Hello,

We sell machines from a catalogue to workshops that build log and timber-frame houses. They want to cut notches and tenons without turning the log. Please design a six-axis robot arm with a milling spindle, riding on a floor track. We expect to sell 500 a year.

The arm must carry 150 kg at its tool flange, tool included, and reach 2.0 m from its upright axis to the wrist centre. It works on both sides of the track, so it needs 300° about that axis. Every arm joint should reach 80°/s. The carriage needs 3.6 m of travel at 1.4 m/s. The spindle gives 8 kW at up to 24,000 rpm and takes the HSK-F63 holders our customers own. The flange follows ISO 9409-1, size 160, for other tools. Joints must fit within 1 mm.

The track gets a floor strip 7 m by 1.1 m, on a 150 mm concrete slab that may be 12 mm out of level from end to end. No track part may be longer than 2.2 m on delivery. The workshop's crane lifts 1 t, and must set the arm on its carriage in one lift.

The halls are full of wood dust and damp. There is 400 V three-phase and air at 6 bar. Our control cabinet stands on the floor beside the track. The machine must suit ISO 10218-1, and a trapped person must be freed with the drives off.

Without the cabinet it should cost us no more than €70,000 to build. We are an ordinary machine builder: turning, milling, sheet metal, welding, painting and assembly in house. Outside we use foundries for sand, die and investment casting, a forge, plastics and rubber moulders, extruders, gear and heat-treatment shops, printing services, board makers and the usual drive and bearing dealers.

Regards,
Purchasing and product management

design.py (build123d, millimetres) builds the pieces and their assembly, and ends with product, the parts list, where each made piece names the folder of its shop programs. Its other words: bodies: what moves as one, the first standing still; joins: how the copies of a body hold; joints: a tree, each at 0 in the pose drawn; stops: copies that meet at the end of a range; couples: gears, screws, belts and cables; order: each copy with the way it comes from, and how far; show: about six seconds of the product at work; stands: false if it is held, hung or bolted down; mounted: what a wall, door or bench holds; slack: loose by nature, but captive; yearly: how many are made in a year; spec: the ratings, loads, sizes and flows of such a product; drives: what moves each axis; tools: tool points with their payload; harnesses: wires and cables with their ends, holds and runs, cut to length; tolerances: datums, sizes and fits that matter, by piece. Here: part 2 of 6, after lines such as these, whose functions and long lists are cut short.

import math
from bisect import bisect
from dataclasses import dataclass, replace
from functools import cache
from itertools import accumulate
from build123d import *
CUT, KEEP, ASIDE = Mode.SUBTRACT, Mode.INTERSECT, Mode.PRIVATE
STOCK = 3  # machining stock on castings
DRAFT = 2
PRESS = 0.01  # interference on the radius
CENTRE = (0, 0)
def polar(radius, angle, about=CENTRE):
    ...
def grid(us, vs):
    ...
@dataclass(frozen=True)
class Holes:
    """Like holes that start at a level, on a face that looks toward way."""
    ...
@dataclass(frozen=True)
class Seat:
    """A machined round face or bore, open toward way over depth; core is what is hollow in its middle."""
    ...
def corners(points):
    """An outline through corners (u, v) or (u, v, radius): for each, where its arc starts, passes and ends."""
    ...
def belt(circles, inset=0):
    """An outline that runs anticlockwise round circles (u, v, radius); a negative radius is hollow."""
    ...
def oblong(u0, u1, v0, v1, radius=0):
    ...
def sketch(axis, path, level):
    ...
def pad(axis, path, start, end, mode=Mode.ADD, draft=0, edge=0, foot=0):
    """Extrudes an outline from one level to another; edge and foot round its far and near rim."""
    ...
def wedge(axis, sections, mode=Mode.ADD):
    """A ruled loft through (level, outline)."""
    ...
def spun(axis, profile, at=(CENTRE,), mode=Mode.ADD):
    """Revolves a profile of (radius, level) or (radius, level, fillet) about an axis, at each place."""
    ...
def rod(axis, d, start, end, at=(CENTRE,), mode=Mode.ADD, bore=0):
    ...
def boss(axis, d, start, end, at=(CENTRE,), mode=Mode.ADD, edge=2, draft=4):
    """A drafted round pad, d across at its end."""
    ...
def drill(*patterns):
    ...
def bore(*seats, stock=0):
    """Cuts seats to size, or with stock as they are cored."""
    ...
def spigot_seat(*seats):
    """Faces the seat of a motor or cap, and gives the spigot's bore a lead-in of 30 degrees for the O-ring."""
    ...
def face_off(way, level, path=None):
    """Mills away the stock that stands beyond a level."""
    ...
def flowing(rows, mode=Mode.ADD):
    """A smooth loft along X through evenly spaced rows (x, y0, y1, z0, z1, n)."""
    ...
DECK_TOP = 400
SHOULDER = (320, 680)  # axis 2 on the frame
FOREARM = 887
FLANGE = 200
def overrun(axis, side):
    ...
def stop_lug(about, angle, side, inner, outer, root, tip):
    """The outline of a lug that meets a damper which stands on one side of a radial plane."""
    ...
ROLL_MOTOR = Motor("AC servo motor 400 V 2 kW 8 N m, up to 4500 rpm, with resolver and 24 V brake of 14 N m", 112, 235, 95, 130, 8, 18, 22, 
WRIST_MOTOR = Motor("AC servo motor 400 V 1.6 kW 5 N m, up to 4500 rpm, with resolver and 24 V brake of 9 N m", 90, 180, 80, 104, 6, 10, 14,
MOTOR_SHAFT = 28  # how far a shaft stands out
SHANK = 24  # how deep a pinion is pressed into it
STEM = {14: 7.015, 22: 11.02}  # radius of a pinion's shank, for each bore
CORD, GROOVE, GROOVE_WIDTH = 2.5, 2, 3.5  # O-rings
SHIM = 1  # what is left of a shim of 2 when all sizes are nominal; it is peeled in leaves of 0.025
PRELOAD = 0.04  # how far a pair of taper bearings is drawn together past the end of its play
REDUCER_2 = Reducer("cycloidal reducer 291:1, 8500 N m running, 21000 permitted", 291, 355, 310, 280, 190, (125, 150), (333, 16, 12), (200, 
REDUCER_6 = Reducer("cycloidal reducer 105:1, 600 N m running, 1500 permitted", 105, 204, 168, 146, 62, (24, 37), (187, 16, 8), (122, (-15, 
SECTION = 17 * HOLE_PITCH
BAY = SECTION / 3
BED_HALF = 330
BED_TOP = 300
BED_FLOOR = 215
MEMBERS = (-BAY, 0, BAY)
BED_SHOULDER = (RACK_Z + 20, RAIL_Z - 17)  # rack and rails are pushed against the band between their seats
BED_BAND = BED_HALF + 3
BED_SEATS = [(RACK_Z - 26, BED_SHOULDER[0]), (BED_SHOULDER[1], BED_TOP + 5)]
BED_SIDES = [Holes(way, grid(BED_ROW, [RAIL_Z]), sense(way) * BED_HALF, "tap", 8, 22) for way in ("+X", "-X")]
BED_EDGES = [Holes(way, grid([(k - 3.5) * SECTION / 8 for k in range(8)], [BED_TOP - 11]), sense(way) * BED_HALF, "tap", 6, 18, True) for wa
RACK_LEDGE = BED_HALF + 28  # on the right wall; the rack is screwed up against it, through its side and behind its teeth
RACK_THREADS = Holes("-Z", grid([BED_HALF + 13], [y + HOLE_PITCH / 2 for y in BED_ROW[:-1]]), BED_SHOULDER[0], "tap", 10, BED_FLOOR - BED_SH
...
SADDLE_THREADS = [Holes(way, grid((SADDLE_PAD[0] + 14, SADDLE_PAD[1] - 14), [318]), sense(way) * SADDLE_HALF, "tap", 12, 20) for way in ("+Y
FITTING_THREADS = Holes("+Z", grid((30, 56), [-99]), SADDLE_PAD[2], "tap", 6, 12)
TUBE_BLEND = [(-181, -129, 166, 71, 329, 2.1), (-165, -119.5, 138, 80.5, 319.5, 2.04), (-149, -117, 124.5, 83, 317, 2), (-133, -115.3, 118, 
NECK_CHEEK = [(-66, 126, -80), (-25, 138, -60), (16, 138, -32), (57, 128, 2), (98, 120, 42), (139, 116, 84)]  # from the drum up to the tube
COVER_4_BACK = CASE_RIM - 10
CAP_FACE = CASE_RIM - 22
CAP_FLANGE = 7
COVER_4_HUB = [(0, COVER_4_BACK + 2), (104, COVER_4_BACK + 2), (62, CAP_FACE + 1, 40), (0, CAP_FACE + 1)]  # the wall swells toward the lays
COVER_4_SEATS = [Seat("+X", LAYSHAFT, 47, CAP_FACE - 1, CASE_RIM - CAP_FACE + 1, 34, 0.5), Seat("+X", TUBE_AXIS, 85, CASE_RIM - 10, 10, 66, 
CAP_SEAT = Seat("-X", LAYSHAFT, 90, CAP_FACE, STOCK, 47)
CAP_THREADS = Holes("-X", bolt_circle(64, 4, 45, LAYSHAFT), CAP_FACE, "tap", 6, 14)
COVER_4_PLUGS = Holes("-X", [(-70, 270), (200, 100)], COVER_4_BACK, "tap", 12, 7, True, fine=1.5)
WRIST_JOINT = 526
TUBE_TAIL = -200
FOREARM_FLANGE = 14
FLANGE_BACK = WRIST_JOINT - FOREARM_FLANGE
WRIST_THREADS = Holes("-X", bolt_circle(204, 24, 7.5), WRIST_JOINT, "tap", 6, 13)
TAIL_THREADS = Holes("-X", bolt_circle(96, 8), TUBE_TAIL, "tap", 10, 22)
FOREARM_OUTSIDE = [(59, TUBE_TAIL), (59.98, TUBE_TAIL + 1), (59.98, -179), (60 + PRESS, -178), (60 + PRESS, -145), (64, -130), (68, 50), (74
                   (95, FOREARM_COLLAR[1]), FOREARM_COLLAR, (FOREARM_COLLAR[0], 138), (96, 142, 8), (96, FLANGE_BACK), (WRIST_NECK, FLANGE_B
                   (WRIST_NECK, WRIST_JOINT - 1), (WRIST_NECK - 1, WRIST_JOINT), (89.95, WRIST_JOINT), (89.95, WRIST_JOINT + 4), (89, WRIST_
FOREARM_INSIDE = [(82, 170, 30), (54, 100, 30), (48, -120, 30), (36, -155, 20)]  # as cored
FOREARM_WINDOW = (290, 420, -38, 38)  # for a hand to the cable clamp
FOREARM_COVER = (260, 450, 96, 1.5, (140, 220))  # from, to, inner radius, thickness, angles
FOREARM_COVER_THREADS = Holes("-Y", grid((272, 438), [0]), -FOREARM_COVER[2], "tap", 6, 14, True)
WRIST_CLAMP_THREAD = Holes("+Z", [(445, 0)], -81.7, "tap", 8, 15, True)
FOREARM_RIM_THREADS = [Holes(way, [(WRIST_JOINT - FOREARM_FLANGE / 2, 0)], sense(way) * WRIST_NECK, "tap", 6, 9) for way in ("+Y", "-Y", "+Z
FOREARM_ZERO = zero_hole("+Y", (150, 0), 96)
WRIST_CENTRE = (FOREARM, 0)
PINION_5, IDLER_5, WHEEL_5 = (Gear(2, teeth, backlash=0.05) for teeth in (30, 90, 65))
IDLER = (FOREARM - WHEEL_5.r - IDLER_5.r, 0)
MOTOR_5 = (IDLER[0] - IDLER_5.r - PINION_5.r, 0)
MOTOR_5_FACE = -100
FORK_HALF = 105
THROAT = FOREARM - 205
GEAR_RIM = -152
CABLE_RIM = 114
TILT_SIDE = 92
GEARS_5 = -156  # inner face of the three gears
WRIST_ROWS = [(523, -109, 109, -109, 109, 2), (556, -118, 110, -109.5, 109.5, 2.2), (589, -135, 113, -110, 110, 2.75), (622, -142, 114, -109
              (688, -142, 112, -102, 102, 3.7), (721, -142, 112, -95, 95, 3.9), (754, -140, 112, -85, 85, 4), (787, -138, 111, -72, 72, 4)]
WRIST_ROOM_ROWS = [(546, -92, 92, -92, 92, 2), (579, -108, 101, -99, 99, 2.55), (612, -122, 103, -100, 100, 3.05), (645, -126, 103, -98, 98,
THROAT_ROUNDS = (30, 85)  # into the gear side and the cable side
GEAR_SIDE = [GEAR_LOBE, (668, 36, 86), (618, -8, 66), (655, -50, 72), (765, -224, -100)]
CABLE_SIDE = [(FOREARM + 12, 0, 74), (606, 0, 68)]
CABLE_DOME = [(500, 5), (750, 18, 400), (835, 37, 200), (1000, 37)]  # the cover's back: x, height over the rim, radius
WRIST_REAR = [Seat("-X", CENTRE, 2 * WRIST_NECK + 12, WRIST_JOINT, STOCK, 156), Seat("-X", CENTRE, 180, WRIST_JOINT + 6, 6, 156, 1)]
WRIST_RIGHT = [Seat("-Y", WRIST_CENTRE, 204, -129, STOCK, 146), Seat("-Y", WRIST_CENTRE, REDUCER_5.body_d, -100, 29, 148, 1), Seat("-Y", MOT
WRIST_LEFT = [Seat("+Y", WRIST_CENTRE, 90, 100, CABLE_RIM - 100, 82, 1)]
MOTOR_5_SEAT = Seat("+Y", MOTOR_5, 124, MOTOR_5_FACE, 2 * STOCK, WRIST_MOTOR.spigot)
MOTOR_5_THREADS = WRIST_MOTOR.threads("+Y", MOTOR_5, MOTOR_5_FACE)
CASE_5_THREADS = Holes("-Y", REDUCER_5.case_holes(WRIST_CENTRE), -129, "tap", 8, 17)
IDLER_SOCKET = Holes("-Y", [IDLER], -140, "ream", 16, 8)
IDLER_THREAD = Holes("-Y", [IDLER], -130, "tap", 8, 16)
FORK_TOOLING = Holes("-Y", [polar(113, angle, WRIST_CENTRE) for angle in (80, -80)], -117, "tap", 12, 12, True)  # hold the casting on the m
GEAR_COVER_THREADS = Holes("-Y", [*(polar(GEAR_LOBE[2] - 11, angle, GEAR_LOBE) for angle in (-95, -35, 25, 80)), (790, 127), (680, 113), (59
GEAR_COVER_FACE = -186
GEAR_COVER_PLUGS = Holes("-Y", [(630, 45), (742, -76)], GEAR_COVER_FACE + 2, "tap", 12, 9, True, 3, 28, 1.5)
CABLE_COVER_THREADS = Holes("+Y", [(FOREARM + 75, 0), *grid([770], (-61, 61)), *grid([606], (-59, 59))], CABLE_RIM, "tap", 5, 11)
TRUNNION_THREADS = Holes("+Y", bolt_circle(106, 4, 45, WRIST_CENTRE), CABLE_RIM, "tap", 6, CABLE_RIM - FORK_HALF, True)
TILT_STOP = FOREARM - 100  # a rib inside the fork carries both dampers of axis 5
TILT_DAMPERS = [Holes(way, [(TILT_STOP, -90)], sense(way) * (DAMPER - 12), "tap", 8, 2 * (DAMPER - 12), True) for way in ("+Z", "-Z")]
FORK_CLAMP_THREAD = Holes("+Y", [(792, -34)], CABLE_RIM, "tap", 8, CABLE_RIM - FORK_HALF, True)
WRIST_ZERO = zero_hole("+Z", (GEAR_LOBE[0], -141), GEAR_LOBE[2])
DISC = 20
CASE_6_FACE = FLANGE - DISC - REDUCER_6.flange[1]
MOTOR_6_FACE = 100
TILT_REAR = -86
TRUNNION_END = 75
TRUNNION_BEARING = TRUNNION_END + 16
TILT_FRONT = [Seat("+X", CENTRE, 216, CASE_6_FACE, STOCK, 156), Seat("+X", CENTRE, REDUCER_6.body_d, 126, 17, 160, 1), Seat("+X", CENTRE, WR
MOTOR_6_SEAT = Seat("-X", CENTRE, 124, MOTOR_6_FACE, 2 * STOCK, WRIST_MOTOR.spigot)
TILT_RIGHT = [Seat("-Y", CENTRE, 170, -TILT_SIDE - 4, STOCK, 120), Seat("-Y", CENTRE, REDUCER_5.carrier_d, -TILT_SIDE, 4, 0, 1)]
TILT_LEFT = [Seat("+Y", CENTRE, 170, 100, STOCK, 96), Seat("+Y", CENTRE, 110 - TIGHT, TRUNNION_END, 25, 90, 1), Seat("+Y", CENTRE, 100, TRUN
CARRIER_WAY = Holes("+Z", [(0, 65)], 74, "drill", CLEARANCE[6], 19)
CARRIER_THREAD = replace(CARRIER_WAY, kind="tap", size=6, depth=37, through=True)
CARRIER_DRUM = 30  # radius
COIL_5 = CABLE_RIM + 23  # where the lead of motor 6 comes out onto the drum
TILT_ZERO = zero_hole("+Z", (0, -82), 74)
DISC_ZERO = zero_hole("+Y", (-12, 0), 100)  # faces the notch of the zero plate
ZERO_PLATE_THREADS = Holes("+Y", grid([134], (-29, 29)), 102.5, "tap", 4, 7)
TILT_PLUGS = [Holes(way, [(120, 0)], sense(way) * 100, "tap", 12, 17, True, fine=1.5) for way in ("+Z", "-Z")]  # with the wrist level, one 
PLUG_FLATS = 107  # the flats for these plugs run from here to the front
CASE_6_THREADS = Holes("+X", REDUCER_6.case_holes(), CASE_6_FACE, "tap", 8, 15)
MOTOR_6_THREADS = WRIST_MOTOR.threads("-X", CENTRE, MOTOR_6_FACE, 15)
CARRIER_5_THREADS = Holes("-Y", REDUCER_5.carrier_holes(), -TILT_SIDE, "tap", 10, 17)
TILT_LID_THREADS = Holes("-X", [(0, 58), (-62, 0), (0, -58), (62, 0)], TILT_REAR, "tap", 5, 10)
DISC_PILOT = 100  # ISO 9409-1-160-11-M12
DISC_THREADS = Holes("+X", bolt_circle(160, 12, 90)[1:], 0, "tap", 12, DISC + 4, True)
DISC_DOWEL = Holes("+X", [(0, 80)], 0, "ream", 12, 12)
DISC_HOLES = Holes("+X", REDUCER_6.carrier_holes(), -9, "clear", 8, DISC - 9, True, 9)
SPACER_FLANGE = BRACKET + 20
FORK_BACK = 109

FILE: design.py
# ---------------------------------------------------------------- castings


@cache
def bed_section_casting():
    long = SECTION / 2 + 15
    with BuildPart() as bed:
        pad("Z", oblong(-316, 316, -long, long), BED_FLOOR, BED_FLOOR - 14)
        for y in (-SECTION / 2, -BAY / 2, BAY / 2, SECTION / 2):
            opening = lambda grow: belt([(u, y + v, r + grow) for u, v, r in ((232, -50, 45), (232, 50, 45), (125, 115, 60), (-125, 115, 60), (-232, 50, 45), (-232, -50, 45), (-125, -115, 60), (125, -115, 60))])
            pad("Z", opening(16), BED_FLOOR - 5, 120, draft=DRAFT)
            pad("Z", opening(3), 115, BED_FLOOR + 1, CUT, DRAFT)
        for side in (1, -1):
            wall = [(313, 30), (324, 30), (327, 145, 8), (BED_HALF + STOCK, 152), (BED_HALF + STOCK + 2, BED_FLOOR), (BED_HALF + STOCK, BED_TOP), (313, BED_TOP, 3), (310, BED_FLOOR)]
            pad("Y", corners([(side * x, *rest) for x, *rest in wall]), -long, long)
            for y in MEMBERS:  # gussets
                wedge("Z", [(BED_FLOOR - 1, oblong(side * 262, side * 320, y - 7, y + 7)), (BED_TOP - 12, oblong(side * 311, side * 320, y - 5, y + 5))])
            for way in (1, -1):  # thick ends for the fishplates and end stops
                post = lambda inner, outer, length: oblong(side * inner, side * outer, way * (SECTION / 2 - length), way * long)
                wedge("Z", [(30, post(305, BED_HALF, 60)), (BED_FLOOR, post(301, BED_HALF + STOCK + 2, 65))])
                wedge("Z", [(120, post(286, 320, 62)), (BED_FLOOR, post(284, 320, 64))])
                wedge("Z", [(BED_FLOOR, post(292, 320, 64)), (BED_TOP, post(294, 320, 61))])
        under, edge = BED_SHOULDER[0] - STOCK, RACK_LEDGE + STOCK  # the rack's ledge lies in the parting
        pad("Y", corners([(BED_HALF, under), (edge, under, 2), (edge + 1, BED_FLOOR), (edge, BED_FLOOR + STOCK), (BED_HALF, BED_FLOOR + STOCK)]), -long, long)
        for y in BED_RESTS:
            wedge("Z", [(36, oblong(320, edge - 1, y - 5, y + 5, 2)), (BED_FLOOR, oblong(320, edge + 2.5, y - 9, y + 9, 2))])
        for x, y in FOOT_THREADS.at:  # a boss under the floor for each foot
            pad("Z", oblong(x - math.copysign(22, x), math.copysign(322, x), y - 22, y + 22, 10), BED_FLOOR - 5, FOOT_THREADS.level - FOOT_THREADS.depth, draft=DRAFT)
        end = SECTION / 2 + STOCK - 1
        pad("X", corners([(-end, 20), (end, 20), (end + 4, BED_FLOOR), (end + 2, 310), (-end - 2, 310), (-end - 4, BED_FLOOR)]), -400, 400, KEEP)
        for side in (1, -1):  # only the walls butt against the next section
            wedge("Z", [(z, oblong(-half, half, side * (SECTION / 2 - back), side * (long + 5))) for z, half, back in ((100, 284, 10), (BED_FLOOR + 1, 281, 6))], CUT)
    return bed.part


def make_bed_section():
    with BuildPart() as bed:
        add(bed_section_casting())
        milled = [(-BED_BAND, 0), (RACK_LEDGE, 0), (RACK_LEDGE, BED_FLOOR), (BED_BAND, BED_FLOOR), (BED_BAND, DECK_TOP), (-BED_BAND, DECK_TOP)]
        pad("Y", corners(milled), -SECTION / 2, SECTION / 2, KEEP)
        for side in (1, -1):
            for seat in BED_SEATS:
                pad("X", oblong(-SECTION, SECTION, *seat), side * BED_HALF, side * 400, CUT)
            for way in (1, -1):
                pad("X", oblong(way * BAY, way * SECTION, *FISHPLATE_SLOT), side * FISHPLATE_SEAT, side * 400, CUT)
        drill(*BED_SIDES, *BED_EDGES, RACK_THREADS, FOOT_THREADS, FOOT_POCKETS, *BED_END_THREADS, *BED_TIE_HOLES, *FISHPLATE_THREADS, BED_ZERO)
    return bed.part


def connector_box(inset):
    half = [(-240, 128 - inset), (-392 - inset, 146 - inset, 25), (-432 - inset, 250 - inset, 20 - inset), (-500 + inset, 250 - inset, 20 - inset)]
    return corners(half + [(x, -y, *r) for x, y, *r in half[::-1]])


@cache
def base_outside():
    with BuildPart() as foot:
        pad("Z", corners([(250, -104), (358, -104, 10), (462, 0, 26), (358, 104, 10), (250, 104)]), BASE_SKIRT, BASE_FOOT, draft=3, edge=4)
        pad("Z", corners([(318, -90, 10), (358, -90, 10), (450, 0, 20), (358, 90, 10), (318, 90, 10)]), BASE_SKIRT, -STOCK, draft=5)
        boss("Z", 26, -STOCK, BASE_FOOT - BASE_JACKS.depth, [(385, 0)], CUT, 1, 10)
        for y in (-93, 93):
            wedge("Z", [(level, oblong(240, reach, y - half, y + half, half - 1.5)) for level, reach, half in ((BASE_FOOT - 8, 352, 9.5), (138, 322, 7), (152, 290, 6))])
    with BuildPart() as base:
        spun("Z", [(0, BASE_SKIRT), (305, BASE_SKIRT), (297, 154, 12), (204, 178, 6), (201, BASE_TOP + STOCK), (0, BASE_TOP + STOCK)])
        pad("Z", connector_box(0), BASE_SKIRT, 150, draft=DRAFT, edge=10)
        pad("Z", oblong(BASE_REAR - STOCK - 3, -470, -200, 200, 5), BASE_SKIRT, 121, draft=1.5)
        with PolarLocations(0, len(FEET), FEET[0]):
            add(foot.part)
        rib = pad("Z", oblong(212, 286, -12, 12, 4), 150, STOP_PAD_THREADS.level, ASIDE, 5, 2)
        add([rib.rotate(Axis.Z, angle) for angle in STOP_PADS])
        pad("Z", oblong(-288, -212, -20, 20, 5), 140, BASE_TOP + STOCK, draft=1.5, edge=2)  # fixed stop
        wedge("Z", [(50, oblong(222, 330, -56, 56, 14)), (BASE_TOP, oblong(207, 340, -86, 86, 14))], CUT)  # notch for the oil drain
    return base.part


@cache
def base_room():
    with BuildPart() as room:
        spun("Z", [(0, BASE_SKIRT - 1), (283, BASE_SKIRT - 1), (276, 135, 10), (206, 152, 6), (0, 152)])
        pad("Z", connector_box(14), BASE_SKIRT - 1, 134, draft=DRAFT)
        wedge("Z", [(35, oblong(204, 330, -70, 70, 20)), (BASE_TOP, oblong(190, 340, -104, 104, 20))], CUT)
        rib = pad("Y", corners([(196, 170), (196, 130), (270, 20), (300, 20), (300, 170)]), -7, 7, ASIDE)
        add([rib.rotate(Axis.Z, foot + side) for foot in FEET for side in (-15, 15)], mode=CUT)
        rod("Z", BASE_UNDER.d - 2, PAN_RIM - STOCK, 160, mode=CUT)  # collar for the oil pan
        pad("Z", oblong(270, 320, -22, 22, 3), BASE_SKIRT, 22, draft=10)  # notch in the skirt
        boss("Z", 24, 145, BASE_CLAMP_THREADS.level, BASE_CLAMP_THREADS.at, CUT)
        pad("X", oblong(-172, 172, 30, 100, 12), -470, BASE_REAR - 12)
    return room.part


@cache
def base_casting():
    with BuildPart() as base:
        add(base_outside())
        add(base_room(), mode=CUT)
        bore(*BASE_SEATS, stock=STOCK)
    return base.part


DRAIN_THREAD = Holes("+X", [(0, DRAIN_Z)], 211, "tap", 12, 14, fine=1.5)
DRAIN_WAY = replace(DRAIN_THREAD, kind="drill", size=8, depth=49, through=True)  # to the gear unit's port


def make_base():
    with BuildPart() as base:
        add(base_casting())
        face_off("-Z", 0)
        face_off("-X", BASE_REAR)
        bore(*BASE_SEATS, BASE_UNDER)
        drill(BASE_BOLTS, BASE_JACKS, BASE_GUIDES, BASE_MARKS, STOP_PAD_THREADS, BASE_ZERO, GEAR_1_THREADS, PAN_THREADS, PLATE_THREADS, BASE_CLAMP_THREADS, EARTH_THREAD, DRAIN_WAY, DRAIN_THREAD)
    return base.part


def oil_pan_casting():
    rim, flange, under, hub = PAN_RIM + STOCK, PAN_RIM - PAN_FLANGE, PAN_FLOOR - 7, PAN_FLOOR - 17
    return turned("Z", [(47, hub), (63, hub), (65, under, 3), (168, under, 8), (169.5, flange), (184.5, flange), (185, rim), (160, rim), (158, PAN_FLOOR, 4), (48, PAN_FLOOR)])


PAN_HOLES = PAN_THREADS.passing(PAN_RIM - PAN_FLANGE + 1.5, PAN_FLANGE - 1.5, 1.5)  # spot-faced


def make_oil_pan():
    with BuildPart() as pan:
        add(oil_pan_casting())
        bore(*PAN_SEATS)
        drill(PAN_HOLES)
    return pan.part


@cache
def frame_casting():
    with BuildPart() as room:
        pad("Y", corners([(215, 312, 8), (256, 312, 10), (358, 434, 8), (99, 434, 8), (99, 382, 8), (150, 382, 20)]), -111, -63)
        pad("Y", corners([(215, 312, 8), (256, 312, 10), (372, 451, 8), (226, 503, 10), (99, 498, 8), (99, 382, 8), (150, 382, 20)]), -54, 111)
        pad("Y", corners(BOARD_WINDOW), 80, 140)
        pad("Y", corners([(99, 445), (365, 445), (414, 508, 5), (320, 484, 150), (246, 502, 100), (175, 544, 100), (135, 612, 8), (99, 570, 30)]), -53, 13)  # cores out the cheek
        pad("Y", corners([(225, 330, 12), (255, 330, 12), (335, 422, 8), (150, 422, 12)]), -100, -140)
        pad("X", oblong(-106, -64, 352, 408, 10), 270, 380)  # window in the front face
        rod("X", 70, 70, 110, [BOARD_ENTRY])
    with BuildPart() as frame:
        spun("Z", [(0, 255), (208, 255, 5), (210, 300, 6), (172, 300, 10), (155, 372, 22), (0, 376)])
        pad("Z", oblong(MOTOR_1[0] - 80, MOTOR_1[0] + 80, MOTOR_1[1] - 80, MOTOR_1[1] + 80, 14), TURRET_TOP + STOCK, 305, edge=6)
        boss("Z", 124, 360, TURRET_TOP + STOCK)
        boss("Z", 24, 365, TURRET_CLAMP_THREAD.level, TURRET_CLAMP_THREAD.at)
        pad("Y", corners([(88, 262), (200, 262, 20), (265, 303, 40), (384, 445, 12), (88, 445, 12)]), 0, -122, edge=10)
        pad("Y", corners([(88, 262), (200, 262, 20), (265, 303, 40), (392, 454.5, 14), (229, 520, 30), (88, 513, 14)]), -60, BOARD_FACE, edge=3)
        pad("Y", belt([(*SHOULDER, 190), (148, 560, 60), (148, 440, 60), (300, 440, 60), (400, 562, 60)]), CHEEK_BACK, 25, edge=10, foot=5)
        pad("Y", corners([(200, 560), (200, 850, 10), (52, 800, 30), (40, 700, 40), (110, 570, 20)]), 1, 25, edge=5, foot=5)  # ear for equipment
        spun("Y", [(0, 20), (172, 20), (172, 25), (156, 25, 12), (144, MOTOR_2_FACE + STOCK, 6), (0, MOTOR_2_FACE + STOCK)], [SHOULDER])
        pad("Y", corners([(205, 820), (425, 820), (395, 902, 14), (228, 902, 14)]), -40, 25, edge=6, foot=6)  # lifting lug
        boss("Z", 72, 330, STOP_BOSS - STOCK, [STOP_PIN], edge=5, draft=2)
        pad("Z", oblong(190, 250, -42, 42, 8), 310, 256)
        pad("Z", oblong(STOP_PIN[0], STOP_PIN[0] + 42, -20, 20, 4), 345, STOP_BOSS + 2, edge=2)  # flat in front of the stop pin's boss
        wedge("Z", [(z, oblong(x - 18, x, 12, y, 6)) for z, x, y in ((450, 385, 112), (500, 426, 58), (566, 470, 38), (650, 505, 27))])  # blends the cheek into the board room
        boss("Z", 26, 365, TURRET_PLUG.level, TURRET_PLUG.at)
        for side, angle in ARM_STOPS[2].ends:
            pad("Y", stop_lug(SHOULDER, angle - overrun(2, -side), side, 181, 226, 100, 70), -54, -142, edge=3)
        add(room.part, mode=CUT)
        spun("Z", [(0, 250), (111, 250), (111, 308), (150, 308, 8), (142, 361, 14), (0, 361)], mode=CUT)  # gear chamber
        rod("Z", 136, 316, 361, [MOTOR_1], CUT)
        oil_room, back = REDUCER_2.body_d / 2 + 2, REDUCER_2_BACK + 3
        spun("Y", [(0, -10), (oil_room, -10), (oil_room, back, 4), (142, back), (142, 22, 6), (128, 55, 10), (0, 55)], [SHOULDER], CUT)
        pad("Y", oblong(268, 374, 871, 891, 6), -45, 13, CUT)  # lightens the lug
        pad("Y", oblong(234, 266, 858, 894, 4), 20, 30, CUT)
        rod("X", 26, 385, 430, [(-8, 876)], CUT)
        pad("X", oblong(2, 40, 695, 742, 5), 492, 520, CUT)  # recess of the zero mark
        bore(*FRAME_UNDER, *FRAME_TOP, *FRAME_RIGHT, *FRAME_LEFT, stock=STOCK)
        rod("Z", TUBE_1_BORE.d - 2 * STOCK, 350, 400, mode=CUT)
    return frame.part


FRAME_CLAMP_THREADS = [Holes("-X", [(-40, 490)], 88, "tap", 8, 11, True), TURRET_CLAMP_THREAD]

def make_frame():
    with BuildPart() as frame:
        add(frame_casting())
        bore(*FRAME_UNDER, *FRAME_TOP, *FRAME_RIGHT, *FRAME_LEFT, STOP_SOCKET, TUBE_1_BORE, TUBE_1_SEAT)
        drill(CARRIER_1_THREADS, CASE_2_THREADS, MOTOR_1_THREADS, MOTOR_2_THREADS, TUBE_1_THREADS, CHEEK_PLUGS, CHEEK_DRAIN, BOARD_COVER_THREADS)
        drill(REGULATOR_THREADS, FRAME_EYE, TURRET_PLUG, LEVEL_WAY, LEVEL_PLUG, TURRET_SCREW, ENTRY_THREADS, *FRAME_ZEROS, STOP_PIN_THREAD, *FRAME_CLAMP_THREADS)
    return frame.part


def arm_beam(wall):
    """The lower arm's beam, or with a wall the room in it: it thins toward the elbow, where the housing swings."""
    with BuildPart() as beam:
        pad("Y", belt(ARM_OUTLINE, wall), ARM_PARTING + wall / 2, -345, draft=35)
        pad("X", corners([(-400, -200), (-340 + wall, -200), (-302 + wall, 1150), (-400, 1150)]), -200, 200, CUT)
        fillet(beam.faces().sort_by(Axis.Y)[0].edges(), 16 - wall)
        pad("Y", belt(ARM_OUTLINE, wall), ARM_PARTING + wall / 2, ARM_INNER - wall, draft=1.5, edge=13 - wall)
        floor = HUB_3 - 20 if wall else HUB_3 + 4 + STOCK
        spun("Y", [(0, floor), (150, floor), (158, floor - 5), (200 + wall, floor - 5, 30), (228 + wall, ARM_INNER + 5), (0, ARM_INNER + 5)], [ELBOW], CUT)
    return beam.part


ARM_GATE = Seat("-Y", (-20, 470), 40, -325, STOCK)  # where the iron runs in
ARM_CLAMP_THREADS = [Holes("-Y", [(60, 230)], -338, "tap", 8, 12), Holes("-Y", [(40, 760)], -328, "tap", 8, 12)]


@cache
def lower_arm_outside():
    with BuildPart() as arm:
        add(arm_beam(0))
        spun("Y", [(0, ARM_PARTING), (179, ARM_PARTING), (174, CHEEK_BACK - 5 + STOCK), (0, CHEEK_BACK - 5 + STOCK)])
        boss("Y", 26, ARM_INNER - 2, ARM_BOSSES.level, ARM_BOSSES.at, draft=12)
        for stop in ARM_STOPS.values():
            pad("Y", stop.outline, stop.top - STOP_PAD, stop.top, draft=STOP_PAD_DRAFT, edge=4)
        for seat, d in zip(ARM_COVER_SEATS, (272, 222)):
            boss("Y", d, -295, seat.level - STOCK, [seat.at])
        boss("Y", 36, -310, ARM_GATE.level - STOCK, [ARM_GATE.at])
        for threads in ARM_CLAMP_THREADS:
            boss("Y", 24, -310, threads.level, threads.at)
        spigot = REDUCER_2.carrier_d / 2 - STOCK
        spun("Y", [(0, HUB_2 - 10), (66, HUB_2 - 10, 4), (72, HUB_2 + STOCK), (spigot - 2, HUB_2 + STOCK), (spigot, HUB_2 + 7), (HUB_2_POCKET, HUB_2 + 7, 3), (HUB_2_POCKET + 3.5, -60), (0, -60)], mode=CUT)
        spun("Y", [(0, HUB_3 - 8), (52, HUB_3 - 8, 4), (57, HUB_3 + STOCK), (95, HUB_3 + STOCK), (98, -195), (0, -195)], [ELBOW], CUT)
        pad("Y", belt([(x, 246, 13) for x in (-12, 32)]), ARM_INNER + 0.5, ARM_INNER - 1.5, CUT, 10)  # pocket for the foundry's mark
    return arm.part


@cache
def lower_arm_room():
    with BuildPart() as room:
        add(arm_beam(8))
        boss("Y", 2 * (HUB_2_POCKET + 12), ARM_INNER, HUB_2 - 25, mode=CUT, edge=8, draft=DRAFT)  # the hub round the reducer's pocket
        pad("Y", oblong(-200, 200, 0, 85), ARM_INNER, HUB_2 - 25, CUT)  # joins it squarely to the side walls
        for threads, d in zip(ARM_COVER_THREADS, (232, 186)):
            boss("Y", 20, threads.level, threads.level + 22, threads.at, CUT)
        for seat, d in zip(ARM_COVER_SEATS, (232, 186)):
            boss("Y", d - 3, ARM_PARTING, seat.level - 50, [seat.at], draft=1.5)
        pad("Y", oblong(ARM_WINDOW[0] - 35, ARM_WINDOW[0] + 35, ARM_WINDOW[1] - 37, ARM_WINDOW[1] + 37, 15), -170, -100, draft=DRAFT)
        wedge("X", [(100, corners([(-298, 558, 6), (ARM_PARTING, 555), (-254, 558, 6), (-254, 606, 6), (ARM_PARTING, 609), (-298, 606, 6)])),
                    (175, corners([(-298, 558, 6), (ARM_PARTING, 555), (-254, 558, 6), (-254, 606, 6), (ARM_PARTING, 609), (-298, 606, 6)]))])
    return room.part


def make_lower_arm():
    with BuildPart() as arm:
        add(lower_arm_outside())
        add(lower_arm_room(), mode=CUT)
        bore(*ARM_SEATS, *ARM_COVER_SEATS, ARM_GATE)
        drill(HUB_2_HOLES, HUB_3_HOLES, *ARM_PLUGS, *ARM_COVER_THREADS, ARM_BOSSES, *ARM_CLAMP_THREADS, *ARM_ZEROS, *(stop.threads for stop in ARM_STOPS.values()))
    return arm.part


def saddle_pad():
    """One long table on the tube for the hose saddle."""
    (start, end, top), side = SADDLE_PAD, SADDLE_HALF + STOCK
    mirrored = lambda half: corners(half + [(-y, *rest) for y, *rest in half[::-1]])
    with BuildPart() as table:
        pad("X", mirrored([(92, 256), (side - STOCK - 1, 299), (side - STOCK - 1, 310)]), start, end)  # its flanks run down into the tube
        pad("Y", corners([(start, 262, 12), (0, 262, 30), (end - 8, 298), (end - 8, 310), (start, 310)]), -side, side, KEEP)
        pad("X", mirrored([(92, 255), (76, 284, 10), (side, 302, 3), (side, top, 3)]), start, end)
        pad("Z", oblong(start, end, -side, side, 6), 250, top, KEEP)
        pad("Z", oblong(start + 14, end - 14, -84, 84, 16), top, top - 17, CUT, edge=6)
    return table.part


@cache
def elbow_housing_casting():
    with BuildPart() as housing:
        spun("X", [(0, -195), (116, -195), (116, 0, 200), (124, 50, 200), (124, 108, 40), (117, HOUSING_NOSE + STOCK, 4), (0, HOUSING_NOSE + STOCK)], [TUBE_AXIS])
        flowing(TUBE_BLEND)
        pad("X", belt(GEAR_CASE), CASE_RIM - STOCK, CASE_FRONT, edge=15)
        pad("X", oblong(MOTOR_4[0] - 60, 330, 30, MOTOR_4[1] + 60, 14), MOTOR_4_FACE + STOCK, -160, CUT, -20)  # recess for the motor
        spun("Y", [(0, -196), (149, -196, 3), (147, -76, 16), (0, -76)])
        pad("Y", corners([(-140, 20), (130, 20), (106, 170), (-185, 170)]), -97, -78, edge=6, foot=6)  # web from the drum to the tube
        pad("X", corners([(-90, -20), (60, 110), (-90, 140)]), -130, -114, edge=5, foot=5)  # rib behind the motor
        add(Solid.make_loft([sketch("Z", oblong(front - 24, front, -104, left, 10), z).outer_wire() for z, front, left in NECK_CHEEK]))
        pad("Y", oblong(-68, 68, -68, 68, 12), -80, MOTOR_3_FACE + STOCK)
        for side, angle in ARM_STOPS[3].ends:
            pad("Y", stop_lug(CENTRE, angle + overrun(3, side), side, 122, 194, 56, 18), -190, -140, edge=3, foot=3)
        boss("Y", 26, 106, TUBE_SCREW.level, [(-21, 177)])
        pad("Y", oblong(-8, 32, 130, 236, 17), 90, TUBE_SCREW.level, draft=17, edge=3)
        boss("Y", 24, -80, DRUM_PLUGS.level, DRUM_PLUGS.at)
        for angle, ear in zip(EARS, EAR_THREADS.at):
            pad("Y", belt([(*ear, 20), (*polar(110, angle), 42)]), EAR_THREADS.level, -80, edge=4, foot=4)
        add(saddle_pad())
        pad("Z", oblong(-266, -204, 170, 230, 16), 268, LIFTING_THREAD.level, draft=14, edge=4)
        boss("Z", 24, 56, ELBOW_CLAMP_THREADS[1].level, ELBOW_CLAMP_THREADS[1].at)
        pad("X", belt(GEAR_CASE, 15), CASE_RIM - 10, CASE_FLOOR, CUT, edge=4)
        spun("X", [(0, -210), (74, -210), (74, -138), (93, -138, 4), (94, -186, 4), (105, -186, 4), (105, 58, 10), (95, 58), (95, 140), (0, 140)], [TUBE_AXIS], CUT)
        spun("Y", [(0, -130), (115, -130), (115, -87, 4), (0, -87)], mode=CUT)
        pad("X", belt([(192, 222, 14), (262, 215, 14), (196, 250, 14)]), CASE_FLOOR - 1, CASE_FRONT - 12, CUT, edge=4)
        pad("Y", belt([(*polar(118, angle), 11) for angle in (-46, -26)]), -75, -77.5, CUT, 10)  # pocket for the foundry's mark
        rod("X", 36, -210, -186.5, [LAYSHAFT], CUT)
        bore(*HOUSING_FRONT, *HOUSING_REAR, *HOUSING_RIGHT, stock=STOCK)
    return housing.part


ELBOW_CLAMP_THREADS = [Holes("+X", [(78, 318)], SADDLE_PAD[1], "tap", 8, 11), Holes("-Z", [(-235, 215)], 42, "tap", 8, 12)]


def make_elbow_housing():
    with BuildPart() as housing:
        add(elbow_housing_casting())
        face_off("-X", CASE_RIM)
        for threads in SADDLE_THREADS:
            face_off(threads.way, threads.level, oblong(SADDLE_PAD[0] - 5, SADDLE_PAD[1] + 5, 290, 350))
        bore(*HOUSING_FRONT, *HOUSING_REAR, *HOUSING_RIGHT)
        spigot_seat(MOTOR_3_SEAT, MOTOR_4_SEAT)
        drill(CASE_THREADS, CASE_DOWELS, CASE_PLUGS, CASE_3_THREADS, MOTOR_3_THREADS, MOTOR_4_THREADS, EAR_THREADS, DRUM_PLUGS, *SADDLE_THREADS, FITTING_THREADS, *ELBOW_CLAMP_THREADS, LIFTING_THREAD, TUBE_SCREW, *ELBOW_ZEROS)
    return housing.part


COVER_4_FACES = [Seat("+X", seat.at, round(seat.d) + 28, CASE_RIM, STOCK, seat.d) for seat in COVER_4_SEATS]


@cache
def gear_case_cover_casting():
    with BuildPart() as cover:
        pad("X", belt(GEAR_CASE), CASE_RIM + STOCK, COVER_4_BACK, draft=3, edge=1.5)
        boss("X", 80, COVER_4_BACK + 2, CAP_FACE - STOCK, [LAYSHAFT], edge=3, draft=10)
        spun("X", COVER_4_HUB, [LAYSHAFT])
        boss("X", 102, COVER_4_BACK + 2, CASE_RIM - 18, [TUBE_AXIS], edge=4, draft=10)
        pad("X", belt(GEAR_CASE, 15), CASE_RIM + STOCK, COVER_4_BACK + 7, CUT, 10)
        for face in COVER_4_FACES:
            boss("X", face.d - 8, COVER_4_BACK + 2, CASE_RIM + STOCK, [face.at], edge=1)
        spun("X", [(0, CASE_RIM + 4), (21, CASE_RIM + 4), (19, CAP_FACE - 4), (0, CAP_FACE - 4)], [LAYSHAFT], CUT)
        spun("X", [(0, CASE_RIM + 4), (38, CASE_RIM + 4), (35, CASE_RIM - 20), (0, CASE_RIM - 20)], [TUBE_AXIS], CUT)
    return cover.part


COVER_4_HOLES = CASE_THREADS.passing(COVER_4_BACK, 10)
COVER_4_DOWELS = replace(CASE_DOWELS, way="+X", through=True)


def make_gear_case_cover():
    with BuildPart() as cover:
        add(gear_case_cover_casting())
        face_off("+X", CASE_RIM)
        bore(*COVER_4_SEATS)
        spigot_seat(CAP_SEAT)
        drill(COVER_4_HOLES, COVER_4_DOWELS, COVER_4_PLUGS, CAP_THREADS)
    return cover.part


FOREARM_HOLES = WRIST_THREADS.passing(FLANGE_BACK, FOREARM_FLANGE)


def forearm_core():
    return turned("X", [(0, WRIST_JOINT + 64), (82, WRIST_JOINT + 60), *FOREARM_INSIDE, (36, TUBE_TAIL - 60), (0, TUBE_TAIL - 62)])


def forearm_window():
    return pad("Y", oblong(*FOREARM_WINDOW, 30), -60, -110, ASIDE)


def make_forearm():
    with BuildPart() as forearm:
        spun("X", [*FOREARM_OUTSIDE, (82, WRIST_JOINT + 5), *FOREARM_INSIDE, (36, TUBE_TAIL)])
        add(forearm_window(), mode=CUT)
        drill(FOREARM_HOLES, TAIL_THREADS, FOREARM_COVER_THREADS, WRIST_CLAMP_THREAD, *FOREARM_RIM_THREADS, FOREARM_ZERO)
    return forearm.part


def make_forearm_cover():
    start, end, r, thickness, (first, last) = FOREARM_COVER
    arc = lambda radius: tuple(complex(*polar(radius, angle)) for angle in (first, (first + last) / 2, last))
    with BuildPart() as cover:
        pad("X", [arc(r + thickness), arc(r)[::-1]], start, end)
        drill(FOREARM_COVER_THREADS.passing(-r - thickness, thickness))
    return cover.part


WRIST_TOOLING = Holes("+X", grid((-55, 10), (-40, 40)), THROAT, "tap", 12, 9, True)  # hold the casting on the mill


def fork_gap(wall=0):
    """The gap between the fork's arms, or with a wall what lies outside the motor's room."""
    half, (right, left) = FORK_HALF + wall, THROAT_ROUNDS
    pad("Z", corners([(THROAT - wall, -half, right + wall), (1100, -half), (1100, half), (THROAT - wall, half, left + wall)]), -200, 200, CUT)


@cache
def wrist_housing_casting():
    with BuildPart() as room:
        flowing(WRIST_ROOM_ROWS)
        rod("X", 164, WRIST_JOINT - 10, 555)
        fork_gap(9)
        pad("Y", oblong(400, 800, -120, 120), -102, -150, CUT)
        pad("Y", oblong(562, THROAT - 9, -50, 50, 20), -102, 60)
        pad("Y", oblong(562, THROAT + 12, -50, 50, 30), 84, 140)
        pad("Y", oblong(MOTOR_5[0] - 46, MOTOR_5[0] + 46, -46, 46, 10), -110, MOTOR_5_FACE + STOCK, CUT)
        pad("Y", oblong(562, THROAT - 9, -50, 50, 20), 60, 140)
    with BuildPart() as wrist:
        flowing(WRIST_ROWS)
        pad("Y", belt(CABLE_SIDE), CABLE_RIM + STOCK, 60)
        fork_gap()
        pad("Y", belt(GEAR_SIDE), GEAR_RIM - STOCK, -FORK_HALF, edge=26)
        add(room.part, mode=CUT)
        pad("Y", belt(GEAR_SIDE, 21), -170, -117, CUT, edge=4)
        boss("Y", 116, -110, -121, [MOTOR_5])
        pad("Y", oblong(TILT_STOP - 16, TILT_STOP + 16, -TILT_DAMPERS[0].level, TILT_DAMPERS[0].level, 3), -FORK_HALF - 2, -76, edge=2)
        boss("Y", 194, -110, -129 - STOCK, [WRIST_CENTRE])
        boss("Y", 44, -110, -140 - STOCK, [IDLER])
        bore(*WRIST_REAR, *WRIST_RIGHT, *WRIST_LEFT, stock=STOCK)
    return wrist.part


def make_wrist_housing():
    with BuildPart() as wrist:
        add(wrist_housing_casting())
        face_off("-Y", GEAR_RIM)
        face_off("+Y", CABLE_RIM)
        bore(*WRIST_REAR, *WRIST_RIGHT, *WRIST_LEFT)
        spigot_seat(MOTOR_5_SEAT)
        drill(WRIST_THREADS, MOTOR_5_THREADS, CASE_5_THREADS, IDLER_SOCKET, IDLER_THREAD, FORK_TOOLING, GEAR_COVER_THREADS, CABLE_COVER_THREADS, TRUNNION_THREADS, WRIST_TOOLING, FORK_CLAMP_THREAD, TILT_DAMPERS[0], WRIST_ZERO)
    return wrist.part


def wrist_gear_room():
    return pad("Y", belt(GEAR_SIDE, 19), GEAR_RIM + STOCK + 1, GEAR_COVER_FACE + 6, ASIDE, 3, 6)


@cache
def wrist_gear_cover_casting():
    with BuildPart() as cover:
        pad("Y", belt(GEAR_SIDE), GEAR_RIM + STOCK, GEAR_COVER_FACE, draft=3, edge=22)
        spun("Y", [(72, GEAR_COVER_FACE + 1), (82, GEAR_COVER_FACE + 1), (77, GEAR_COVER_FACE - 3, 3)], [WRIST_CENTRE])  # raised ring
        add(wrist_gear_room(), mode=CUT)
        boss("Y", 34, GEAR_COVER_FACE + 4, GEAR_COVER_FACE + 11, GEAR_COVER_PLUGS.at, draft=15)
    return cover.part


GEAR_COVER_HOLES = replace(GEAR_COVER_THREADS.passing(GEAR_RIM - 15, 15, 19), sink_d=11.5)


def make_wrist_gear_cover():
    with BuildPart() as cover:
        add(wrist_gear_cover_casting())
        face_off("+Y", GEAR_RIM)
        drill(GEAR_COVER_HOLES, GEAR_COVER_PLUGS)
    return cover.part


def cable_cover_dome(wall):
    """The cover, or with a wall the room in it: low at the forearm, it swells over axis 5."""
    with BuildPart() as dome:
        pad("Y", belt(CABLE_SIDE, wall - 1.5), CABLE_RIM - 22, 190, draft=4)
        pad("Z", corners([*((x, CABLE_RIM + height - wall, *radius) for x, height, *radius in CABLE_DOME), (1000, 200), (500, 200)]), -120, 120, CUT)
        back = dome.faces().filter_by(lambda face: face.normal_at().Y > 0.9)
        fillet([edge for edge in back.edges() if edge.geom_type != GeomType.LINE or abs(edge.center().Z) > 1], 20 - wall)
    return dome.part


@cache
def wrist_cable_cover_casting():
    with BuildPart() as room:
        add(cable_cover_dome(4))
        boss("Y", 16, 175, CABLE_RIM - 21, CABLE_COVER_THREADS.at, CUT, draft=3)
    with BuildPart() as cover:
        add(cable_cover_dome(0))
        add(room.part, mode=CUT)
        pad("Y", oblong(400, 1100, -200, 200), CABLE_RIM - STOCK, 50, CUT)
    return cover.part


CABLE_COVER_HOLES = CABLE_COVER_THREADS.passing(CABLE_RIM + 4, 4, 34)


def make_wrist_cable_cover():
    with BuildPart() as cover:
        add(wrist_cable_cover_casting())
        face_off("-Y", CABLE_RIM)
        drill(CABLE_COVER_HOLES)
    return cover.part

@cache
def tilting_body_casting():
    with BuildPart() as tilt:
        pad("X", oblong(-70, 70, -64, 64, 20), TILT_REAR - STOCK, 100)
        spun("X", [(0, 10), (60, 10), (102, 100, 60), (102, CASE_6_FACE + STOCK), (0, CASE_6_FACE + STOCK)])
        spun("Y", [(0, -99), (74, -99), (74, 103), (0, 103)])
        pad("X", oblong(85, ZERO_PLATE_THREADS.level, -42, 42, 5), CASE_6_FACE + STOCK, 120, edge=3)
        for side in (1, -1):
            pad("Y", stop_lug(CENTRE, 180 + overrun(5, side), side, 55, 112, 20, 16), -TILT_SIDE - 3, -50, foot=2)
        pad("X", oblong(-54, 54, -52, 52, 10), TILT_REAR - 10, MOTOR_6_FACE - STOCK, CUT)
        spun("X", [(0, 45), (60, 45), (88, MOTOR_6_FACE + 2, 6), (61, MOTOR_6_FACE + 2), (61, MOTOR_6_FACE - STOCK), (0, MOTOR_6_FACE - STOCK)], mode=CUT)
        rod("X", 172, 115, 130, mode=CUT)
        rod("Y", 68, 40, 110, mode=CUT)
        rod("Y", 76, -40, -80, mode=CUT)
        bore(*TILT_FRONT, *TILT_RIGHT, *TILT_LEFT, stock=STOCK)
    return tilt.part


def make_tilting_body():
    with BuildPart() as tilt:
        add(tilting_body_casting())
        face_off("-X", TILT_REAR)
        bore(*TILT_FRONT, *TILT_RIGHT, *TILT_LEFT)
        spigot_seat(MOTOR_6_SEAT)
        for port in TILT_PLUGS:
            pad("Z", oblong(PLUG_FLATS, FLANGE, -40, 40), port.level, 1.1 * port.level, CUT)
        drill(CASE_6_THREADS, MOTOR_6_THREADS, CARRIER_5_THREADS, TILT_LID_THREADS, CARRIER_WAY, CARRIER_THREAD, TILT_ZERO, ZERO_PLATE_THREADS, *TILT_PLUGS)
    return tilt.part


# ---------------------------------------------------------------- turned pieces and gears

KEY = 6  # DIN 6885
STOP_PIN_PROFILE = [(0, 175), (19, 175), (20, 176), (20, STOP_SOCKET.level - 2), (18, STOP_SOCKET.level), (0, STOP_SOCKET.level)]  # bears the drive's peak; in a crash it bends, and is changed
STOP_PIN_DIMPLE = Holes("-Y", [(0, STOP_PIN_THREAD.at[0][1])], -20, "drill", 10.5, 7)
TUBE_1_PROFILE = [(38, 94), (39.5, 92), (41, 92), (42.5, 96), (42.5, 355), (42.97, 357), (42.97, TURRET_TOP), (60, TURRET_TOP), (60, TURRET_TOP + 6), (41, TURRET_TOP + 6), (38, TURRET_TOP + 3)]
TUBE_1_FLAT = 45  # lets the flange pass the frame's ear
TUBE_1_HOLES = TUBE_1_THREADS.passing(TURRET_TOP + 6, 6)
TUBE_4_PROFILE = [(30.5, -296), (31.5, -296), (32.5, -293), (32.5, -247), (34, -247), (34, -244), (32.5 + 2 * PRESS, -244), (32.5 + 2 * PRESS, -226), (32, -224), (32, -150), (30.5, -150), (29.5, -151), (29.5, -295)]
BULL_FACES = (-244, -207)
BULL_WEB = -225
BULL_NOSE = -179 - SHIM
BULL_PROFILE = [(32.5, TUBE_TAIL), (60, TUBE_TAIL), (60, BULL_NOSE - 1), (61, BULL_NOSE), (69, BULL_NOSE), (69, BULL_FACES[1]), (BULL_4.tip, BULL_FACES[1]), (BULL_4.tip, BULL_FACES[0]), (33, BULL_FACES[0]), (32.5, BULL_FACES[0] + 0.5)]
BULL_HOLES = TAIL_THREADS.passing(BULL_WEB, TUBE_TAIL - BULL_WEB, BULL_WEB - BULL_FACES[0])
SHAFT_4_FACES = (-246, -204.25)
WHEEL_4_HUB = -268.75
WHEEL_4_SEAT = 11 + PRESS
LAYSHAFT_PROFILE = [(0, -284), (9.5, -284), (10 + PRESS, -283.5), (10 + PRESS, WHEEL_4_HUB), (10.5, WHEEL_4_HUB), (WHEEL_4_SEAT, WHEEL_4_HUB + 0.5), (WHEEL_4_SEAT, SHAFT_4_FACES[0]),
                    (SHAFT_4.tip, SHAFT_4_FACES[0]), (SHAFT_4.tip, SHAFT_4_FACES[1]), (10 + PRESS, SHAFT_4_FACES[1]), (10 + PRESS, -189.5), (9.5, -189), (0, -189)]
KEY_SEAT = (-257, 20, 7.5)  # middle, length, floor
KEY_SIDES = (1, -1)  # two opposite keys share the layshaft's reversing torque
WHEEL_4_FACES = (-265, -249)
WHEEL_4_PROFILE = [(11, WHEEL_4_HUB), (15, WHEEL_4_HUB), (19, WHEEL_4_FACES[0]), (WHEEL_4.tip, WHEEL_4_FACES[0]), (WHEEL_4.tip, WHEEL_4_FACES[1]), (23, WHEEL_4_FACES[1]), (20, SHAFT_4_FACES[0]), (11.5, SHAFT_4_FACES[0]), (11, SHAFT_4_FACES[0] - 0.5)]
PINION_4_FACES = (-267, -248)
RUN_OUT = 12
FACES_5 = (GEARS_5 - 14, GEARS_5)


def pinion_profile(gear, faces, motor, motor_face, *neck):
    """The neck is a row of (radius, distance from the teeth)."""
    end, stem = motor_face - MOTOR_SHAFT, STEM[motor.shaft_bore]
    return [(0, faces[0]), (gear.tip, faces[0]), (gear.tip, faces[1]), *((r, faces[1] + run) for r, run in neck), (neck[-1][0], end), (stem, end), (stem, end + SHANK - 2), (motor.shaft_bore / 2 - 0.5, end + SHANK - 1), (0, end + SHANK - 1)]


PINION_4_PROFILE = pinion_profile(PINION_4, PINION_4_FACES, ROLL_MOTOR, MOTOR_4_FACE, (7, 0), (7, RUN_OUT), (PINION_4.tip, RUN_OUT), (14, 24))  # thin only where hob and wheel run out
PINION_5_PROFILE = pinion_profile(PINION_5, FACES_5, WRIST_MOTOR, MOTOR_5_FACE, (12, 0))
CAP_NOSE, CAP_SHOULDER, CAP_GROOVE, CAP_SPIGOT = LAYSHAFT_CUPS[0] + PRELOAD, CAP_FACE - SHIM, CAP_FACE + 3, 23.48
CAP_PROFILE = [(0, CAP_SHOULDER - CAP_FLANGE), (38, CAP_SHOULDER - CAP_FLANGE), (39, CAP_SHOULDER - CAP_FLANGE + 1), (39, CAP_SHOULDER), (CAP_SPIGOT, CAP_SHOULDER), (CAP_SPIGOT, CAP_NOSE - 0.5), (23, CAP_NOSE), (0, CAP_NOSE)]
CAP_RECESS = Seat("+X", CENTRE, 38, CAP_NOSE - 3, 3)
CAP_HOLES = replace(CAP_THREADS.passing(CAP_SHOULDER - CAP_FLANGE, CAP_FLANGE), at=[(y - LAYSHAFT[0], z - LAYSHAFT[1]) for y, z in CAP_THREADS.at])
IDLER_PROFILE = [(24, FACES_5[0]), (IDLER_5.tip, FACES_5[0]), (IDLER_5.tip, GEARS_5), (32, GEARS_5), (30, GEARS_5 + 2), (21, GEARS_5 + 2), (21, GEARS_5), (23.5 - PRESS, GEARS_5), (23.5 - PRESS, FACES_5[0] + 0.5)]
WHEEL_5_PROFILE = [(10, FACES_5[0]), (WHEEL_5.tip, FACES_5[0]), (WHEEL_5.tip, GEARS_5), (10.5, GEARS_5), (10, GEARS_5 - 0.5)]
IDLER_PIN_PROFILE = [(4.5, FACES_5[0]), (9.5, FACES_5[0]), (9.99, FACES_5[0] + 0.5), (9.99, GEARS_5), (14, GEARS_5), (14, IDLER_SOCKET.level), (7.99, IDLER_SOCKET.level), (7.99, -133.5), (7.5, -133), (4.5, -133)]
TRUNNION_JOURNAL = 39.99  # radius; 80 g6, so that it slides into the bearing with no force on the balls
TRUNNION_PROFILE = [(32, TRUNNION_END), (39, TRUNNION_END), (TRUNNION_JOURNAL, TRUNNION_END + 1), (TRUNNION_JOURNAL, TRUNNION_BEARING + SHIM), (44, TRUNNION_BEARING + SHIM), (44.98, TRUNNION_BEARING + 3),
                    (44.98, CABLE_RIM), (60, CABLE_RIM), (60, CABLE_RIM + 6), (38, CABLE_RIM + 6), (32, CABLE_RIM)]
TRUNNION_HOLES = TRUNNION_THREADS.passing(CABLE_RIM + 6, 6)
DISC_PROFILE = [(16, -DISC), (REDUCER_6.carrier_d / 2, -DISC), (REDUCER_6.carrier_d / 2, -DISC - 3), (REDUCER_6.carrier_d / 2 + 1, -DISC - 4), (99, -DISC - 4), (100, -DISC - 3), (100, -1), (99, 0),
                (DISC_PILOT / 2 + 1, 0), (DISC_PILOT / 2, -1), (DISC_PILOT / 2, -8), (16, -8)]
SPACER_PROFILE = [(44, -6), (DISC_PILOT / 2 - 1, -6), (DISC_PILOT / 2 - 0.03, -5), (DISC_PILOT / 2 - 0.03, SPACER_FLANGE), (60, SPACER_FLANGE), (60, FORK_BACK), (44, FORK_BACK)]


def turned(axis, profile, *holes):
    with BuildPart() as piece:
        spun(axis, profile)
        drill(*holes)
    return piece.part


def hob(axis, gear, faces):
    with BuildPart() as gaps:
        rod(axis, 2 * gear.tip + 2, faces[0], faces[1])
        pad(axis, replace(gear, over=0.1).outline(), faces[0], faces[1], CUT)
    add(gaps.part, mode=CUT)


def keyway(axis, bore_d, start, end, side=1):
    pad(axis, oblong(0, side * (bore_d / 2 + 2.8), -KEY / 2, KEY / 2), start - 1, end + 1, CUT)


def make_stop_pin():
    return turned("Z", STOP_PIN_PROFILE, STOP_PIN_DIMPLE)


def make_turret_cable_tube():
    with BuildPart() as tube:
        add(turned("Z", TUBE_1_PROFILE, TUBE_1_HOLES))
        pad("X", oblong(-70, 70, TURRET_TOP - 1, TURRET_TOP + 10), TUBE_1_FLAT, 70, CUT)
    return tube.part


def make_forearm_cable_tube():
    return turned("X", TUBE_4_PROFILE)


def make_layshaft_cap():
    """Pushes the layshaft's outer cup from outside the cover; each leaf peeled from the shim under its flange adds preload"""
    with BuildPart() as cap:
        spun("X", CAP_PROFILE)
        rod("X", 2 * CAP_SPIGOT + 1, CAP_GROOVE, CAP_GROOVE + GROOVE_WIDTH, mode=CUT, bore=2 * (CAP_SPIGOT - GROOVE))
        bore(CAP_RECESS)
        drill(CAP_HOLES)
    return cap.part


def make_idler_pin():
    return turned("X", IDLER_PIN_PROFILE)


def make_trunnion():
    return turned("Y", TRUNNION_PROFILE, TRUNNION_OWN_HOLES)


TRUNNION_OWN_HOLES = replace(TRUNNION_HOLES, at=[(x - FOREARM, z) for x, z in TRUNNION_HOLES.at])


def make_cable_carrier():
    """Turns with the tilting body and reaches out through the trunnion. The lead of motor 6 climbs inside it, and comes out onto the drum through a notch in the rim"""
    seat, r, top = TILT_LEFT[3], CARRIER_DRUM, COIL_5 + 7
    with BuildPart() as carrier:
        spun("Y", [(r - 3, seat.level), (seat.d / 2 - 0.2, seat.level), (seat.d / 2 - 0.2, seat.level + 14), (r, seat.level + 14), (r, top, 1), (r - 3, top, 1)])
        pad("Z", oblong(-40, -2, COIL_5 - 5, top + 10, 3), 6, 40, CUT)
        for side in (-1, 1):  # slots for the cable tie
            pad("Z", oblong(3, 8, COIL_5 + 2 * side, COIL_5 + 4 * side), r - 6, r + 1, CUT)
        drill(CARRIER_THREAD.passing(seat.d / 2, 12))
    return carrier.part


def make_turning_disc():
    return turned("X", DISC_PROFILE, DISC_THREADS, DISC_DOWEL, DISC_HOLES, DISC_ZERO)


def make_spacer_tube():
    return turned("X", SPACER_PROFILE)


def make_roll_bull_wheel():
    with BuildPart() as wheel:
        spun("X", BULL_PROFILE)
        drill(BULL_HOLES)
        hob("X", BULL_4, BULL_FACES)
    return wheel.part


def key_outline(middle, length):
    return belt([(middle - length / 2 + KEY / 2, 0, KEY / 2), (middle + length / 2 - KEY / 2, 0, KEY / 2)])


def make_roll_layshaft():
    with BuildPart() as shaft:
        spun("X", LAYSHAFT_PROFILE)
        for side in KEY_SIDES:
            pad("Y", key_outline(*KEY_SEAT[:2]), side * KEY_SEAT[2], side * 15, CUT)
        hob("X", SHAFT_4, SHAFT_4_FACES)
    return shaft.part


def make_roll_wheel():
    with BuildPart() as wheel:
        spun("X", WHEEL_4_PROFILE)
        for side in KEY_SIDES:
            keyway("X", 22, WHEEL_4_HUB, SHAFT_4_FACES[0], side)
        hob("X", WHEEL_4, WHEEL_4_FACES)
    return wheel.part


def make_roll_pinion():
    with BuildPart() as pinion:
        spun("X", PINION_4_PROFILE)
        hob("X", PINION_4, PINION_4_FACES)
    return pinion.part


def make_tilt_pinion():
    with BuildPart() as pinion:
        spun("X", PINION_5_PROFILE)
        hob("X", PINION_5, FACES_5)
    return pinion.part


def make_tilt_idler():
    with BuildPart() as idler:
        spun("X", IDLER_PROFILE)
        hob("X", IDLER_5, FACES_5)
    return idler.part


def make_tilt_wheel():
    with BuildPart() as wheel:
        spun("X", WHEEL_5_PROFILE)
        keyway("X", 20, *FACES_5)
        hob("X", WHEEL_5, FACES_5)
    return wheel.part


# ---------------------------------------------------------------- cut plates


@dataclass(frozen=True)
class Plate:
    """A flat piece: its outline, the windows and round holes that are cut with it, and the holes that are drilled."""

    axis: str
    outline: list
    level: float
    thickness: float
    windows: tuple = ()
    cut: tuple = ()
    drilled: tuple = ()


def cut_plate(plate):
    with BuildPart() as piece:
        pad(plate.axis, plate.outline, plate.level, plate.level + plate.thickness)
        for window in plate.windows:
            pad(plate.axis, window, plate.level, plate.level + plate.thickness, CUT)
        for d, places in plate.cut:
            rod(plate.axis, d, plate.level, plate.level + plate.thickness, places, CUT)
        drill(*plate.drilled)
    return piece.part


def socket_holes(size, about=CENTRE):
    return grid((about[0] - size / 2, about[0] + size / 2), (about[1] - 16, about[1] + 16))


def socket_window(size, about=CENTRE, play=0):
    return oblong(about[0] - size / 2 + 9 + play, about[0] + size / 2 - 9 - play, about[1] - 17.5 + play, about[1] + 17.5 - play, 3)


SOCKET_SCREWS = [at for name, y in BASE_SOCKETS.items() for at in socket_holes(SOCKET_SIZES[name], (y, SOCKET_Z))]
SOCKET_THREADS = Holes("-X", SOCKET_SCREWS, BASE_REAR - CONNECTOR, "tap", 4, CONNECTOR, True)
BOARD = 1.6
BRAKE_BOARD = (240, 441)  # middle of each board on the cover
BRAKE_BOARD_SIZE = (130, 36)
BRAKE_STANDOFF = 8
BUTTON_PITCH = 18
BUTTONS = [(k - 2.5) * BUTTON_PITCH for k in range(6)]
MEASURING_BOARD = (208, 386)
MEASURING_BOARD_SIZE = (112, 62)
MEASURING_STANDOFF = 20
BATTERY = (215, 378)
LID_THREADS = Holes("+Y", [(BATTERY[0] + side * 37, BATTERY[1]) for side in (-1, 1)], BOARD_FACE + PLATE, "tap", 3, PLATE, True)
HUB_COVER = 5
BUSH_THREADS = Holes("+Z", grid((-44, 44), [0]), HUB_COVER, "tap", 4, HUB_COVER, True)
REGULATOR = (-42, 772)
REGULATOR_HOLES = Holes("-Y", grid((REGULATOR[0] - 16, REGULATOR[0] + 16), [REGULATOR[1]]), 25, "clear", 6, 12, True)


def board_holes(size, about=CENTRE):
    return [(about[0] + u * (size[0] / 2 - 5), about[1] + v * (size[1] / 2 - 5)) for u, v in grid((-1, 1), (-1, 1))]


def key_window(grow, about=CENTRE):
    return oblong(about[0] - 56 - grow, about[0] + 56 + grow, about[1] - 13 - grow, about[1] + 13 + grow, 12.5 + grow)


def half_ring(outer, inner):
    """One of two halves that close round a cable."""
    arc = lambda r: (complex(0.25, -math.sqrt(r * r - 0.25**2)), complex(r, 0), complex(0.25, math.sqrt(r * r - 0.25**2)))
    return [arc(outer / 2), arc(inner / 2)[::-1]]


def disc(d):
    return [(complex(d / 2, 0), complex(0, d / 2), complex(-d / 2, 0)), (complex(-d / 2, 0), complex(0, -d / 2), complex(d / 2, 0))]


STANDOFFS = Holes("+Y", board_holes(BRAKE_BOARD_SIZE, BRAKE_BOARD) + board_holes(MEASURING_BOARD_SIZE, MEASURING_BOARD), BOARD_FACE + PLATE, "drill", 4.2, PLATE, True)
DECK_THREADS = Holes("+Z", BASE_BOLTS.at, DECK_TOP, "tap", 24, DECK_THICK, True)
DECK_GUIDES = Holes("+Z", BASE_GUIDES.at[::2], DECK_TOP, "ream", 16, DECK_THICK, True)
CARRIAGE_DECK = Plate("Z", corners(DECK_OUTLINE), DECK_TOP - DECK_THICK, DECK_THICK + 1, cut=((WELL, [CENTRE]),), drilled=(TRAY_THREADS, DECK_THREADS, DECK_GUIDES, TREAD_THREADS, DECK_CLAMP_THREADS, CHAIN_ARM_THREADS, DECK_HOLES, DRIVE_DOWELS))
CARRIAGE_CHEEK = Plate("X", corners(CHEEK_OUTLINE), DECK_HALF - CHEEK_BLANK, CHEEK_BLANK, drilled=(CHEEK_HOLES, CHEEK_THREADS, CHEEK_ZERO, CHEEK_TOOLING))
